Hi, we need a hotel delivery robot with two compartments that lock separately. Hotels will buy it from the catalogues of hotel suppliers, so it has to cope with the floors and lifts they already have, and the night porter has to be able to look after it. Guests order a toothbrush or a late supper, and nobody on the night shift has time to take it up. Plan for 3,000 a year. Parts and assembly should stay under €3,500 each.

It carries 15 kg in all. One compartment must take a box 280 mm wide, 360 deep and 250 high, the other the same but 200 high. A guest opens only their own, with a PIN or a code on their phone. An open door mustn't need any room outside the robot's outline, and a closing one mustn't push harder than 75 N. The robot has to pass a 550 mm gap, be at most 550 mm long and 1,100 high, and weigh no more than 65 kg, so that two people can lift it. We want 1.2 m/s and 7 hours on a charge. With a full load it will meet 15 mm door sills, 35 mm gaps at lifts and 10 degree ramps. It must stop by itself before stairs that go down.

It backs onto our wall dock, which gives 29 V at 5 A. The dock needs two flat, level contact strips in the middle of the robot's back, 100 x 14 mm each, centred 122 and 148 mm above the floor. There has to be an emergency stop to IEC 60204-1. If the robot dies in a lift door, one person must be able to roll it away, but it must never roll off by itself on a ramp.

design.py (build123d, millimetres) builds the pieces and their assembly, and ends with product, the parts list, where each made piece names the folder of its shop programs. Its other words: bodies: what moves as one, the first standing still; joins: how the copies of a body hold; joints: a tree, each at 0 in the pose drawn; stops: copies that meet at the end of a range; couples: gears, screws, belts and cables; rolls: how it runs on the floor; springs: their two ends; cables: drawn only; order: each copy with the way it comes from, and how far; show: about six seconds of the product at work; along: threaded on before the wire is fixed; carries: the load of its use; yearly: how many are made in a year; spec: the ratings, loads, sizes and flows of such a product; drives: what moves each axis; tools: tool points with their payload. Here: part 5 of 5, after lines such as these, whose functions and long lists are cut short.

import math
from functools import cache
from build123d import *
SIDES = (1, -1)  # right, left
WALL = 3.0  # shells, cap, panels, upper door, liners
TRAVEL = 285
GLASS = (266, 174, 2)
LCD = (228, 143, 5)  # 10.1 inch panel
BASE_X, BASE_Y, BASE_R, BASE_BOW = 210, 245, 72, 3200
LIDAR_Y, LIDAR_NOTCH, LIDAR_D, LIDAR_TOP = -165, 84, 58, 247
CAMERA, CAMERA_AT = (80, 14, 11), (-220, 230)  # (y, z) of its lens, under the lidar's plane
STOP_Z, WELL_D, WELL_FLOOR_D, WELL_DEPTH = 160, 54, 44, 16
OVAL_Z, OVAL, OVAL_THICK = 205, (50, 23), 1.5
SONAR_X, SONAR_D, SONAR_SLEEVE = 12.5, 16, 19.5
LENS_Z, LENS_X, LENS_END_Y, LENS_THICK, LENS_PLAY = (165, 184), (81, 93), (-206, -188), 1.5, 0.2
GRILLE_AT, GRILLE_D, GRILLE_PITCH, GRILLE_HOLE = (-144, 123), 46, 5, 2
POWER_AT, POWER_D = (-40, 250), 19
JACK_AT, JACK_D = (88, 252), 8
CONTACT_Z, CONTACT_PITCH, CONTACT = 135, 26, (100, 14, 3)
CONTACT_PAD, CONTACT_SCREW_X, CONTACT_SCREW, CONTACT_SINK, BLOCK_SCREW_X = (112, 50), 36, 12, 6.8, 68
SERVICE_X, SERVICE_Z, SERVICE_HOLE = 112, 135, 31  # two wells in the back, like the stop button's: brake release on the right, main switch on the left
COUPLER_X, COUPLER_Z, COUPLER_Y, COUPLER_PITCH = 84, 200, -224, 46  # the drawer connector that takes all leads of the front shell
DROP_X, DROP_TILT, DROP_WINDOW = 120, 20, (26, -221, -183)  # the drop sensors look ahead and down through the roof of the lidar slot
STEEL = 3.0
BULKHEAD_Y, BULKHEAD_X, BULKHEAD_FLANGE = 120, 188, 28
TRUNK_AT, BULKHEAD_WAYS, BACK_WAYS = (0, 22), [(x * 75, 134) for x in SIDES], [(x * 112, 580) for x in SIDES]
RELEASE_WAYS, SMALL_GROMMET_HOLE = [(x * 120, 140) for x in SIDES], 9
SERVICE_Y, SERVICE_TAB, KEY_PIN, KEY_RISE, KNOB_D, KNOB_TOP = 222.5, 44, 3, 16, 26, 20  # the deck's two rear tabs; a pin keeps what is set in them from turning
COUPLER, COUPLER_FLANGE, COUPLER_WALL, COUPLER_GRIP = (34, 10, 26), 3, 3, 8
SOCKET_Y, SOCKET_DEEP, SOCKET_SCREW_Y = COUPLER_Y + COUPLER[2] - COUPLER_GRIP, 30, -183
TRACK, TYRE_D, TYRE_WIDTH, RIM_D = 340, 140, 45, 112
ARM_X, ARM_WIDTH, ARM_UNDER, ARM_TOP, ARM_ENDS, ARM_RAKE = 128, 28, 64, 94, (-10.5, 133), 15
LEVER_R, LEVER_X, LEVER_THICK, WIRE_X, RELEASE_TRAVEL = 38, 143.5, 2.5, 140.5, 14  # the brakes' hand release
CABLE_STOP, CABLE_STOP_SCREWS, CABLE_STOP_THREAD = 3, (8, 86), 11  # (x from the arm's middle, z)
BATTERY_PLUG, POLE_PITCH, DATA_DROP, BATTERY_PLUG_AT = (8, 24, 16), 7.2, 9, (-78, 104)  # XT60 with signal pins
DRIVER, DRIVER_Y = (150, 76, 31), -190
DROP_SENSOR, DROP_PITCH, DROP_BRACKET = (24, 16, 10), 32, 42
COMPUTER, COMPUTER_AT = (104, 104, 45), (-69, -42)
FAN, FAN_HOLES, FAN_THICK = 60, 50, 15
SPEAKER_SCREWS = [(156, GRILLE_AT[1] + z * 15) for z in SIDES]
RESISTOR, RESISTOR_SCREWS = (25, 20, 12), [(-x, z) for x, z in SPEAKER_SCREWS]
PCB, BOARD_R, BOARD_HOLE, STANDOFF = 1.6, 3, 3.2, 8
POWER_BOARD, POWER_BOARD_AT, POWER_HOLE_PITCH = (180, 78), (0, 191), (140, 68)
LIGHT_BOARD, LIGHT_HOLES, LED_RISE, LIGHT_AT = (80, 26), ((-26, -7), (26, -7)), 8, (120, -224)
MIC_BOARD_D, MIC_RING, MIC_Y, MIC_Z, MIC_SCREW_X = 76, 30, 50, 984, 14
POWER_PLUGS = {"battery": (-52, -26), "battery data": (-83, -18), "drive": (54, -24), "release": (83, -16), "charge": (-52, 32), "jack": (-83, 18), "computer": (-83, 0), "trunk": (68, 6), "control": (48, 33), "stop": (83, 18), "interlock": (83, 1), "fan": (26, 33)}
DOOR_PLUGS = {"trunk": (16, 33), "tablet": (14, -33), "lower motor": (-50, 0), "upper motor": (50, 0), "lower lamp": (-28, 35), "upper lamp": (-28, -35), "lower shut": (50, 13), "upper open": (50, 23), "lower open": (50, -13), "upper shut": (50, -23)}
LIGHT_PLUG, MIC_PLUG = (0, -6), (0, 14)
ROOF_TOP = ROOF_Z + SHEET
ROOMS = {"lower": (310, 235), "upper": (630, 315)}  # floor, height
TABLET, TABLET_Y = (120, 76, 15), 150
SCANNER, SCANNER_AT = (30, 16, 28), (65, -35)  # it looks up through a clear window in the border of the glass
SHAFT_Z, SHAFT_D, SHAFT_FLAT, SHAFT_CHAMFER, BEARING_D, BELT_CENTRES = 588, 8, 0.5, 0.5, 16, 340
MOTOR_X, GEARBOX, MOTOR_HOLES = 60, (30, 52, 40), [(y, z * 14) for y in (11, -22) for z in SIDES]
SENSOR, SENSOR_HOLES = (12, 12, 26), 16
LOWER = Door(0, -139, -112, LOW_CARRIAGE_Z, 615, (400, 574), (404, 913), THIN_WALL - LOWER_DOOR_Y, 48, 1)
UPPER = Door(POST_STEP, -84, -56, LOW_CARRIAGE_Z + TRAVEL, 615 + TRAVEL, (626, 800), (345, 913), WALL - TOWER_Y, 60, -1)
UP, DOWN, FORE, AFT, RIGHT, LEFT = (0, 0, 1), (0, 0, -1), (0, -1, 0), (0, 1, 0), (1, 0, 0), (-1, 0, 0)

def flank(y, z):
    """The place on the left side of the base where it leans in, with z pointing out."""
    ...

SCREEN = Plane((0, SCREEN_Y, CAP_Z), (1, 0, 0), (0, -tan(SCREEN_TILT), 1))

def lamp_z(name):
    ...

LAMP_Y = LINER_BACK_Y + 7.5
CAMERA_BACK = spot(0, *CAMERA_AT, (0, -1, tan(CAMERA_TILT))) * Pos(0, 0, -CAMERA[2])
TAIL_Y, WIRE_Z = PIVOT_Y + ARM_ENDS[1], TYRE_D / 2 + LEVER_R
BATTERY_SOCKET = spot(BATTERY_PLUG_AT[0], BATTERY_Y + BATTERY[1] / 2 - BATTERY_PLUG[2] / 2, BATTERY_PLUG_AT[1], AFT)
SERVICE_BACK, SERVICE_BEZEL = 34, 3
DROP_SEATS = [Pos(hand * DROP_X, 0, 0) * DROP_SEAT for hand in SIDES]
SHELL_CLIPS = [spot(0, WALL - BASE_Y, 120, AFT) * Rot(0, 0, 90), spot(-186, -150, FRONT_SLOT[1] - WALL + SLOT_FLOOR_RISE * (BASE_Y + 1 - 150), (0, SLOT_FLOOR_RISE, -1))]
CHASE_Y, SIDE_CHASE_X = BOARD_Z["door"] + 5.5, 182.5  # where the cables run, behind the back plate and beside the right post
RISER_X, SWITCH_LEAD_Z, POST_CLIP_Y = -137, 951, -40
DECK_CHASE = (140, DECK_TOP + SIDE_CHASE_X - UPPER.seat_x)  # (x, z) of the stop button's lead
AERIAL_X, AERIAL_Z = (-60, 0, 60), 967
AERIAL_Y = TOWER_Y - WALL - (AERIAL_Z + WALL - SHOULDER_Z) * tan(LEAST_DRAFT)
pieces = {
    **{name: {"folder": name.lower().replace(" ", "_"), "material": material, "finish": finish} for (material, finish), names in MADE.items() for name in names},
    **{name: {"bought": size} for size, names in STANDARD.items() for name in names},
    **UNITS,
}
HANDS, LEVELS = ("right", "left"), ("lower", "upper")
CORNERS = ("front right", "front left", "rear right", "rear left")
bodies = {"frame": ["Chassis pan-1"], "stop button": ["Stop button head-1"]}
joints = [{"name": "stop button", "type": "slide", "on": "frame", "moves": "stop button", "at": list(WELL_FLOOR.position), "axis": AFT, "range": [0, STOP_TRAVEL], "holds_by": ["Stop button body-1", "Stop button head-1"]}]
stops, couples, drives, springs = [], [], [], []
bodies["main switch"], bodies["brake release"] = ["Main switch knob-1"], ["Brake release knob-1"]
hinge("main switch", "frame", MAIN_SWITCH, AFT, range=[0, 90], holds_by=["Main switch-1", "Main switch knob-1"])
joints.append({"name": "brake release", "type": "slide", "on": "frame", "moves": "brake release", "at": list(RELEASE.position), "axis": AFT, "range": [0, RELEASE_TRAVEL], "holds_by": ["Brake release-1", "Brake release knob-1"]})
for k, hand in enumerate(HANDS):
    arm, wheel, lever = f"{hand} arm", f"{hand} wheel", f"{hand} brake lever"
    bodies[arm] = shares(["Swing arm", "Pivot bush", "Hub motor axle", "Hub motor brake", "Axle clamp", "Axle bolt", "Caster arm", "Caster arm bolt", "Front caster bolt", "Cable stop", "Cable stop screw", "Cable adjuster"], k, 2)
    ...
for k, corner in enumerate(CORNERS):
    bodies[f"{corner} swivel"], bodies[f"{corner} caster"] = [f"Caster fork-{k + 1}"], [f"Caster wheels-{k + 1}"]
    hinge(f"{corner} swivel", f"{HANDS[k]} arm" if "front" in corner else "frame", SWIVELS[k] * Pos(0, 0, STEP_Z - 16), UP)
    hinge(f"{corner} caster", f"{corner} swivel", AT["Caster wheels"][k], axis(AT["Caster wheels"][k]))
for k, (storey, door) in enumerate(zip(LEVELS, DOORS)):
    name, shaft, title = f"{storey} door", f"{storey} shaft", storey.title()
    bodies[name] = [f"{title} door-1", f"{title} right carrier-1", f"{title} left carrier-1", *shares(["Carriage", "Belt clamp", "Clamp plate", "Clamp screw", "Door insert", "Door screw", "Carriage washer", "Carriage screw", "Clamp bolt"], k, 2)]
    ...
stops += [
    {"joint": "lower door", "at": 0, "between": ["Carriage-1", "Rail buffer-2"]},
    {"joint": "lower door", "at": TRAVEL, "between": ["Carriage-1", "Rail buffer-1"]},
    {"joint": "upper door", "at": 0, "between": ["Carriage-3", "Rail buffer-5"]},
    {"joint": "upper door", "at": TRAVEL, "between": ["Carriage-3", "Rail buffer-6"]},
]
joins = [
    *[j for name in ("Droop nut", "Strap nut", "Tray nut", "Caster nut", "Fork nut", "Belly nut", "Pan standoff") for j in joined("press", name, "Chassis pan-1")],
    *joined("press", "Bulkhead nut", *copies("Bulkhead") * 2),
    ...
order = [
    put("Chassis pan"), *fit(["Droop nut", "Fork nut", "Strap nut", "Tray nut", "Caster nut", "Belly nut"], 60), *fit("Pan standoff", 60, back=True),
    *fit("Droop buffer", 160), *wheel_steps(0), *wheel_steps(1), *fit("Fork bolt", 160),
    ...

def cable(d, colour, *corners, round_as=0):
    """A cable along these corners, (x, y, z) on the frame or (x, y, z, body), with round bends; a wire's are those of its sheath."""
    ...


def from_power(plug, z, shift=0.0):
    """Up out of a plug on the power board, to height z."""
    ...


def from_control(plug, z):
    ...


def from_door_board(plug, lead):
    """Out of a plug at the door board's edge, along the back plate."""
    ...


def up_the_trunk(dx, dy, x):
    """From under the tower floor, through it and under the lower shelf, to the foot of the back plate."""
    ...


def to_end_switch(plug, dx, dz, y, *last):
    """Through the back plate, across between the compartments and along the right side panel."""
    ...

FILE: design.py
def round_the_yokes(z, y):
    """Out of the top clip and past the tension screws, as far as y."""
    return [(SIDE_CHASE_X, POST_CLIP_Y - 6, z), (UPPER.belt_x + 5, UPPER.belt_y + 3, z), (UPPER.belt_x + 5, y, z)]


PLUG_HEIGHT = 7
LIGHT_PLUG_Z = sum(LENS_Z) / 2 - LED_RISE + LIGHT_PLUG[1]
PLUG_X, PLUG_Y, PLUG_Z = BATTERY_SOCKET.position
COMPUTER_FRONT, COMPUTER_SIDE = COMPUTER_AT[1] - COMPUTER[1] / 2, COMPUTER_AT[0] + COMPUTER[0] / 2
TABLET_BACK, TABLET_FRONT, TABLET_MID = TABLET_Y + TABLET[1] / 2, TABLET_Y - TABLET[1] / 2, ROOF_TOP + 7
STOP_BACK = WELL_DEPTH + WALL + 42 - BASE_Y
SERVICE_END, CLIP_RISE = SERVICE_Y - SERVICE_BACK, SIDE_CHASE_X - UPPER.seat_x


def flank_lead(at, depth):
    return [tuple((flank(*at) * Pos(0, 0, -depth - more)).position) for more in (0, 14)]


def under_plug(k, z):
    """Down out of the front shell's plug, to height z."""
    return [(COUPLER_X + 5 * k, COUPLER_Y + 9, height) for height in (COUPLER_Z - COUPLER[1] / 2, z)]


def along_the_wall(k, dz):
    """From the front shell's plug to the left, under the stop button's well and through a clip."""
    _, y, z = (SHELL_CLIPS[0] * Pos(0, 0, CLIP_RISE)).position
    return [*under_plug(k, 138 + dz), (40, y, z + dz), (-60, y, z + dz)]


def from_socket(k):
    """Aft out of the front shell's socket."""
    return [(COUPLER_X + 4.5 * k, SOCKET_Y + SOCKET_DEEP + run, COUPLER_Z) for run in (0, 14)]


def socket_lead(k, d, colour, plug, z):
    foot, top = from_control(plug, z)
    return cable(d, colour, *from_socket(k), (top[0], -120, z), top, foot)


def drop_lead(hand, name, seat):
    """Up through the trunk's grommet and forward over the tower floor; it is plugged in from above before the lower shelf goes in."""
    back = [tuple((seat * Pos(0, DROP_SENSOR[1] / 2 + run, DROP_SENSOR[2] / 2)).position) for run in (22, 0)]
    x, y, z = TRUNK_AT[0] - 6, TRUNK_AT[1] - 3 * hand, 241 - 2 * hand
    return cable(2.5, "grey", *from_control(f"{name} drop", z), (x, y, z), (x, y, 280), (hand * DROP_X, -90, back[0][2]), *back)


def hub_lead(hand, arm):
    """It follows the arm to the pivot, where it hardly moves, and stays above the rocker's sweep."""
    corners = [(ARM_X - ARM_WIDTH / 2 - 2, 0, TYRE_D / 2, arm), (103.5, -12, 72, arm), (103.5, -62, 80), (103.5, -82, 116), (78, -104, 128), (78, -135, 128), (108, -150, 122), (112, -186, 120), (DRIVER[0] / 2, -186, 104)]
    return cable(5.5, "black", *[(hand * c[0], *c[1:]) for c in corners])

def release_cable(hand, name):
    """Sheath and wire from the knob to one brake's lever; the sheath slides in its grommet as the rocker swings."""
    x, (way_x, way_z), arm = SERVICE_X + 3 * hand, RELEASE_WAYS[0], f"{name} arm"
    across = [] if hand > 0 else [(x, 152, SERVICE_Z + 8), (50, 152, 162), (-way_x, 158, 160)]
    sheath = [(x, SERVICE_END, SERVICE_Z), (x, SERVICE_END - 10, SERVICE_Z), *across, (hand * way_x, 134, way_z), (hand * way_x, 108, way_z), (hand * WIRE_X, 66, WIRE_Z, arm), (hand * WIRE_X, TAIL_Y + CABLE_STOP + 4, WIRE_Z, arm)]
    wire = [(x, SERVICE_Y - RELEASE_TRAVEL - 8, SERVICE_Z, "brake release"), *sheath, (hand * WIRE_X, 2.5, WIRE_Z, f"{name} brake lever")]
    return [cable(4, "black", *sheath), cable(1.5, "grey", *wire, round_as=4)]


def charge_lead(v, colour):
    """Its loop lets the rear shell come right off before it is unplugged."""
    z, top, far = CONTACT_Z + v * CONTACT_PITCH / 2, 172 + 4 * v, -155 - 5 * v
    return cable(3, colour, *from_power("charge", top, 2.5 * v), (far, 204, top), (far, 180, top), (-70, 180, top), (-CONTACT_SCREW_X, 198, z), (-CONTACT_SCREW_X, BASE_Y - CONTACT_SCREW, z))


def aerial_lead(k, x):
    """Like the cap's other leads, it has a loop that lets the cap rise 150 mm."""
    z, start = TABLET_MID + 4 + 1.2 * k, 25 + x / 2
    return cable(1.1, "black", (start, TABLET_BACK, z), (start, 198, z), (160, 198, z), (160, 212, z), (x + 20, 212, z), (x + 20, AERIAL_Y - 1, z - 2))


# Rails
#   24 V, 28 A at its peak: battery with a 40 A fuse of its own, its plug, main switch, fuse F1 (30 A) on the power board. Contacts and jack
#     charge it at 29 V, 5 A, each through its own diode, and through fuse F2. Suppressor diodes guard this rail and the next.
#   24 V stop loop, 2 A: from that through fuse F3, transistor Q1 (which the controller arms), the brake release's contact and the stop
#     button's first contact to the driver's quick-stop input. While it is closed, and for 1.4 s more, transistor Q6 feeds K1's coil, the
#     resistor that precharges the drives, and by the release lead both brakes (2 x 0.4 A).
#   24 V drives, 25.4 A at its peak: through relay K1 (30 A). It feeds the servo driver (2 x 6.3 A, 2 x 12 A peak), whose chopper puts braking
#     energy into the brake resistor, and by fuse F4 and the trunk the door board's two bridges (2 x 0.6 A, limited to 0.7 A).
#   12 V, 3 A: converter U1; navigation computer, and by it the lidar and the depth camera.
#   5 V, 3 A: converter U2; control board, ultrasonic heads. Each controller has a 3.3 V regulator, also for drop sensors and door encoders.
#   12 V, 3 A: converter U3; screen computer (and by it the screen), fan, lights, end switches, and the door board's logic when K1 is open.
# Loads and inputs
#   Hub motors with their encoders and brakes: servo driver, one lead each; the driver hangs on the control board's CAN plug. Without power
#     each brake holds 6 N m, of which the loaded robot needs 4.3 on 10 degrees. The yellow knob in the back lifts both by their levers, with
#     60 N and no power; it stays out on its detent, and its contact keeps the drives off until it is pushed home.
#   Door motors and their encoders: door board U5 and U6, one lead each. A door pushes with 47 N at most, 60 with its weight, and reverses
#     when its current rises or its encoder lags. Four end switches: door board; a door that is pushed open against its clutch sets off the alarm.
#   Stop button (IEC 60204-1, stop category 1): its first contact makes the driver brake by 1.7 m/s2, and then drops K1 and the brakes, without
#     the controller. The second tells the controller, which backs a closing door off by 100 mm in that time. It closes K1 again only after a
#     reset on the screen, and only if it has seen the drives' rail fall and precharge. Going downhill, the controller keeps a gentler
#     quick-stop ramp stored in the driver, by the slope that its inertial sensor reads: 0.85 m/s2 on 5 degrees, 0.2 on 10.
#   Power button: it wakes all three converters, and the control board holds them on; switched off, the robot draws 0.3 mA. The main switch,
#     sunk in the back, cuts the battery off for shipping, for service and in a fault. Fan: power board.
#   Battery: charge, current and temperature over CAN, by its data lead. The control board senses the dock's voltage on the contacts.
#   Lidar, depth camera, speaker: navigation computer. The camera sees the floor from 0.8 m ahead, and the robot's full height from 0.9 m.
#   Screen, code scanner, microphones, aerials: screen computer.
#   Drop sensors, ultrasonic heads, front lights: control board. Compartment lamps: door board. The drop sensors meet the floor 730 mm before
#     the front casters; from 1.2 m/s, at which the controller caps the speed, the robot stops in 460, with 30 ms of delay.
#   The map holds the robot to 0.8 m/s at sills, and to 0.5 on ramps and beside stairs; it speeds up by 1 m/s2 at most. Down a ramp of more than
#     5 degrees it goes no faster than its quick stop ends before the brakes drop: 0.15 m/s on 10 degrees.
# The front shell's leads end in one drawer connector, which mates as the shell slides home and parts as it is drawn off.
cables = [
    # Battery, drives and charging
    cable(4.5, "red", (PLUG_X, PLUG_Y, PLUG_Z - POLE_PITCH / 2), (PLUG_X, 97, PLUG_Z - POLE_PITCH / 2), (-79, 109, 128), (-79, 140, 128), (-SERVICE_X - 4, 158, SERVICE_Z), (-SERVICE_X - 4, SERVICE_END, SERVICE_Z)),
    cable(4.5, "red", *from_power("battery", 150, POLE_PITCH / 2), (-85, 165, 150), (4 - SERVICE_X, 170, SERVICE_Z), (4 - SERVICE_X, SERVICE_END, SERVICE_Z)),
    cable(4.5, "black", *from_power("battery", 130, -POLE_PITCH / 2), (-70, 146, 128), (-70, 102, 128), (PLUG_X, 82, PLUG_Z + POLE_PITCH / 2), (PLUG_X, PLUG_Y, PLUG_Z + POLE_PITCH / 2)),
    cable(7, "black", *from_power("drive", 130), (80, 143, 130), (80, 100, 130), (103, 76, 140), (103, -78, 140), (78, -100, 139), (78, -150, 139), (118, -158, 137), (120, -204, 130), (DRIVER[0] / 2, -204, 108)),
    *[hub_lead(hand, f"{name} arm") for hand, name in zip(SIDES, HANDS)],
    cable(3, "grey", *from_power("battery data", 139), (-81, 150, 139), (-81, 110, 139), (-102, 94, 125), (-102, 88, PLUG_Z - DATA_DROP), (PLUG_X, 88, PLUG_Z - DATA_DROP), (PLUG_X, PLUG_Y, PLUG_Z - DATA_DROP)),
    cable(3, "red", *from_power("release", 124), (75, 150, 124), (75, 104, 124), (72, 88, 152), (96, 82, 150), (101, 66, 150), (101, -80, 150), (70, -100, 137), (70, -139, 137), (60, -139, 104), (60, DRIVER_Y + DRIVER[1] / 2, 104)),
    cable(4, "black", (-DRIVER[0] / 2, -206, 110), (-135, -206, 124), (RESISTOR_SCREWS[0][0], -175, GRILLE_AT[1]), (RESISTOR_SCREWS[0][0], -BULKHEAD_Y - STEEL - RESISTOR[2], GRILLE_AT[1])),
    *[charge_lead(v, colour) for v, colour in zip(SIDES, ("red", "black"))],
    cable(3.5, "black", *from_power("jack", 158), (-174, 185, 158), (-176, 162, 193), (-176, 32, 193), (-176, 32, 247), *flank_lead(JACK_AT, 13)[::-1]),
    # From the power board to the other boards, the stop button and the fan
    cable(4, "black", *from_power("computer", 138), (-72, 150, 138), (-72, 110, 138), (-20, 84, 167), (-4, 56, 167), (-4, 16, 167), (-2, 16, 205), (0, -12, 205), (COMPUTER_SIDE, -12, 205)),
    cable(5, "grey", *from_power("control", 141), (76, 150, 141), (76, 110, 141), (30, 84, 166), (12, 56, 166), (5, 16, 166), (5, 16, 222), *from_control("power", 222)[::-1]),
    cable(6, "black", *from_power("trunk", 134), (69, 150, 134), (69, 112, 134), (20, 92, 164), (2, 62, 164), (2, 26, 164), *up_the_trunk(2, 4, DOOR_PLUGS["trunk"][0]), from_door_board("trunk", 0)[0]),
    cable(3, "red", *from_power("stop", 160), (POWER_PLUGS["stop"][0], 188, DECK_CHASE[1]), *[(DECK_CHASE[0], y, DECK_CHASE[1]) for y in (165, -125)], *from_socket(3)[::-1]),
    cable(3, "red", *from_power("interlock", SERVICE_Z), (SERVICE_X - 9, POWER_BOARD_AT[1] + POWER_PLUGS["interlock"][1], SERVICE_Z)),
    *[cable(1.4, colour, *from_power("fan", 116, shift), (POWER_PLUGS["fan"][0] + shift, BULKHEAD_Y + STEEL + FAN_THICK, 116)) for shift, colour in ((-1.25, "red"), (1.25, "black"))],
    # From the control board
    cable(3.5, "grey", *from_control("driver", 215), (126, -100, 205), (126, -168, 205), (126, -168, 160), (88, -168, 150), (88, -168, 104), (DRIVER[0] / 2, -168, 104)),
    cable(3, "grey", *from_control("computer", 212), (COMPUTER_SIDE, -36, 212)),
    *[drop_lead(hand, name, seat) for hand, name, seat in zip(SIDES, HANDS, DROP_SEATS)],
    *[socket_lead(k, *lead) for k, lead in enumerate(((3, "black", "button", 216), (2.5, "black", "left light", 212), (2.5, "grey", "left sonar", 212), (2.5, "grey", "right sonar", 212), (2.5, "black", "right light", 212), (3, "red", "stop", 216)), -3)],
    # In the front shell, from its plug
    *[cable(2.5, "grey", (COUPLER_X - COUPLER[0] / 2, y + 2, COUPLER_Z), (56, y + 2, COUPLER_Z), (44, y, OVAL_Z), (x, y, OVAL_Z), (x, 14 - BASE_Y, OVAL_Z)) for x, y in ((SONAR_X, COUPLER_Y + 5), (-SONAR_X, COUPLER_Y + 8))],
    *[cable(3, "red", *under_plug(k, z), (50, -168, z), (8, -168, z), (8, STOP_BACK, z)) for k, z in ((-2, STOP_Z + 8), (-1, STOP_Z - 8))],
    cable(2.5, "black", *under_plug(2, LIGHT_PLUG_Z), (104, -196, LIGHT_PLUG_Z), (LIGHT_AT[0], -204, LIGHT_PLUG_Z), (LIGHT_AT[0], LIGHT_AT[1] + PCB + 4, LIGHT_PLUG_Z)),
    cable(2.5, "black", *along_the_wall(0, 1.8), (-98, -208, 140), (-LIGHT_AT[0], -202, LIGHT_PLUG_Z), (-LIGHT_AT[0], LIGHT_AT[1] + PCB + 4, LIGHT_PLUG_Z)),
    cable(3, "black", *along_the_wall(1, -1.8), (-168, -208, 140), *[tuple((SHELL_CLIPS[1] * Pos(0, run, CLIP_RISE)).position) for run in (32, -50)], *flank_lead(POWER_AT, 22)[::-1]),
    # Brake release
    *[part for hand, name in zip(SIDES, HANDS) for part in release_cable(hand, name)],
    # Lidar, speaker, screen computer and depth camera, at the navigation computer
    cable(4.5, "blue", (0, LIDAR_Y + 34, 199), (0, -114, 199), (-40, -114, 199), (-40, COMPUTER_FRONT, 199)),
    cable(2.5, "black", (SPEAKER_SCREWS[0][0] + 9, -160, 135), (135, -160, 135), (135, -160, 194), (135, -100, 194), (0, -98, 194), (0, -75, 200), (COMPUTER_SIDE, -75, 200)),
    cable(4.5, "blue", (COMPUTER_SIDE, -2, 218), (2, -2, 218), (4, 17, 240), *up_the_trunk(4, -5, RISER_X + 3), (RISER_X + 3, CHASE_Y, 900), (-4, CHASE_Y, 930), (-4, CHASE_Y, TABLET_MID), (-4, TABLET_BACK, TABLET_MID)),
    cable(3.5, "black", *[tuple((CAMERA_BACK * Pos(-33, -drop, CAMERA[2] / 2)).position) for drop in (CAMERA[1] / 2, 33)], (-58, -221, 196), (-58, COMPUTER_FRONT, 196)),
    # From the door board
    cable(4, "black", from_door_board("tablet", 0)[0], (DOOR_PLUGS["tablet"][0], CHASE_Y, TABLET_MID), (DOOR_PLUGS["tablet"][0], TABLET_BACK, TABLET_MID)),
    cable(4, "black", *from_door_board("lower motor", 16), (-95, CHASE_Y, 580), (-BACK_WAYS[0][0], CHASE_Y, 580), (-BACK_WAYS[0][0], 150, 580), (-122, 0, 574), (-122, LOWER.belt_y - 80, 574), (-MOTOR_X - 10, LOWER.belt_y - 80, SHAFT_Z - 8)),
    cable(4, "black", *from_door_board("upper motor", 16), (106, CHASE_Y, 580), (106, 150, 580), (MOTOR_X, 80, SHAFT_Z), (MOTOR_X, UPPER.belt_y + 84, SHAFT_Z)),
    to_end_switch("lower shut", 0, -3, 50, (SIDE_CHASE_X, -115, LOWER.sensor_z[0]), (180, LOWER.rail_y + SENSOR[1] / 2, LOWER.sensor_z[0])),
    to_end_switch("upper open", 3, -7, 56, (SIDE_CHASE_X, UPPER.rail_y + SENSOR[1] / 2, UPPER.sensor_z[0])),
    to_end_switch("lower open", 0, 3, 44, *round_the_yokes(SWITCH_LEAD_Z + 1.5, -122), (177, LOWER.rail_y, SWITCH_LEAD_Z + 1.5), (177, LOWER.rail_y, LOWER.sensor_z[1] + SENSOR[2] / 2)),
    to_end_switch("upper shut", 3, 7, 38, *round_the_yokes(SWITCH_LEAD_Z - 1.5, -68), (184, UPPER.rail_y, SWITCH_LEAD_Z - 1.5), (184, UPPER.rail_y, UPPER.sensor_z[1] + SENSOR[2] / 2)),
    *[cable(2.5, "black", *from_door_board(f"{name} lamp", 12), (0, CHASE_Y, lamp_z(name) - LED_RISE + LIGHT_PLUG[1]), (0, LAMP_Y + PCB + 4, lamp_z(name) - LED_RISE + LIGHT_PLUG[1])) for name in ROOMS],
    # From the screen computer to the screen, scanner, microphones and aerials
    cable(1, "#c08a30", (15, TABLET_FRONT, TABLET_MID), (15, -160, ROOF_TOP + 2), (15, -160, ROOF_TOP + 12), (15, -85, ROOF_TOP + 14), tuple(SCREEN.from_local_coords((15, 120, -GLASS[2] - LCD[2])))),
    cable(3, "black", (50, TABLET_FRONT, TABLET_MID), (50, 40, TABLET_MID), (SCANNER_AT[0], 0, TABLET_MID), (SCANNER_AT[0], SCANNER_AT[1] + SCANNER[1] / 2, TABLET_MID)),
    cable(3, "black", (-20, TABLET_FRONT, TABLET_MID), (-20, 90, TABLET_MID), (-130, 90, TABLET_MID), (-130, 10, TABLET_MID), (0, 10, TABLET_MID), (0, MIC_Y - MIC_PLUG[1], TABLET_MID), (0, MIC_Y - MIC_PLUG[1], MIC_Z - PCB - 4)),
    *[aerial_lead(k, x) for k, x in enumerate(AERIAL_X)],
]

product = {
    "name": "Two-compartment hotel delivery robot",
    "yearly": 3000,
    "pieces": pieces,
    "bodies": bodies,
    "joins": joins,
    "joints": joints,
    "stops": stops,
    "couples": couples,
    "drives": drives,
    "springs": springs,
    "cables": cables,
    "rolls": {"along": FORE, "wheels": [[f"{hand} wheel", f"Tyre-{k + 1}"] for k, hand in enumerate(HANDS)] + [[f"{corner} caster", f"Caster wheels-{k + 1}"] for k, corner in enumerate(CORNERS)]},
    "tools": [{"on": "Upper liner-1", "at": [0, 0, ROOMS["upper"][0]], "payload_kg": 7.5}, {"on": "Lower liner-1", "at": [0, 0, ROOMS["lower"][0]], "payload_kg": 7.5}],
    "carries": [{"on": ["Upper liner-1", "Lower liner-1"], "newtons": 150}],
    "order": order,
    "show": [
        {"move": {"roll": 400}, "seconds": 1.2},
        {"move": {"upper door": TRAVEL}, "seconds": 1.3},
        {"move": {"upper door": 0}, "seconds": 1},
        {"move": {"lower door": TRAVEL}, "seconds": 1.3},
        {"move": {"lower door": 0}, "seconds": 1},
        {"move": {"roll": 0}, "seconds": 1.2},
    ],
    "spec": {"size": [420, 490, 1000], "grams": 53000, "volts": 24, "watts": 65, "run_hours": 7},
}
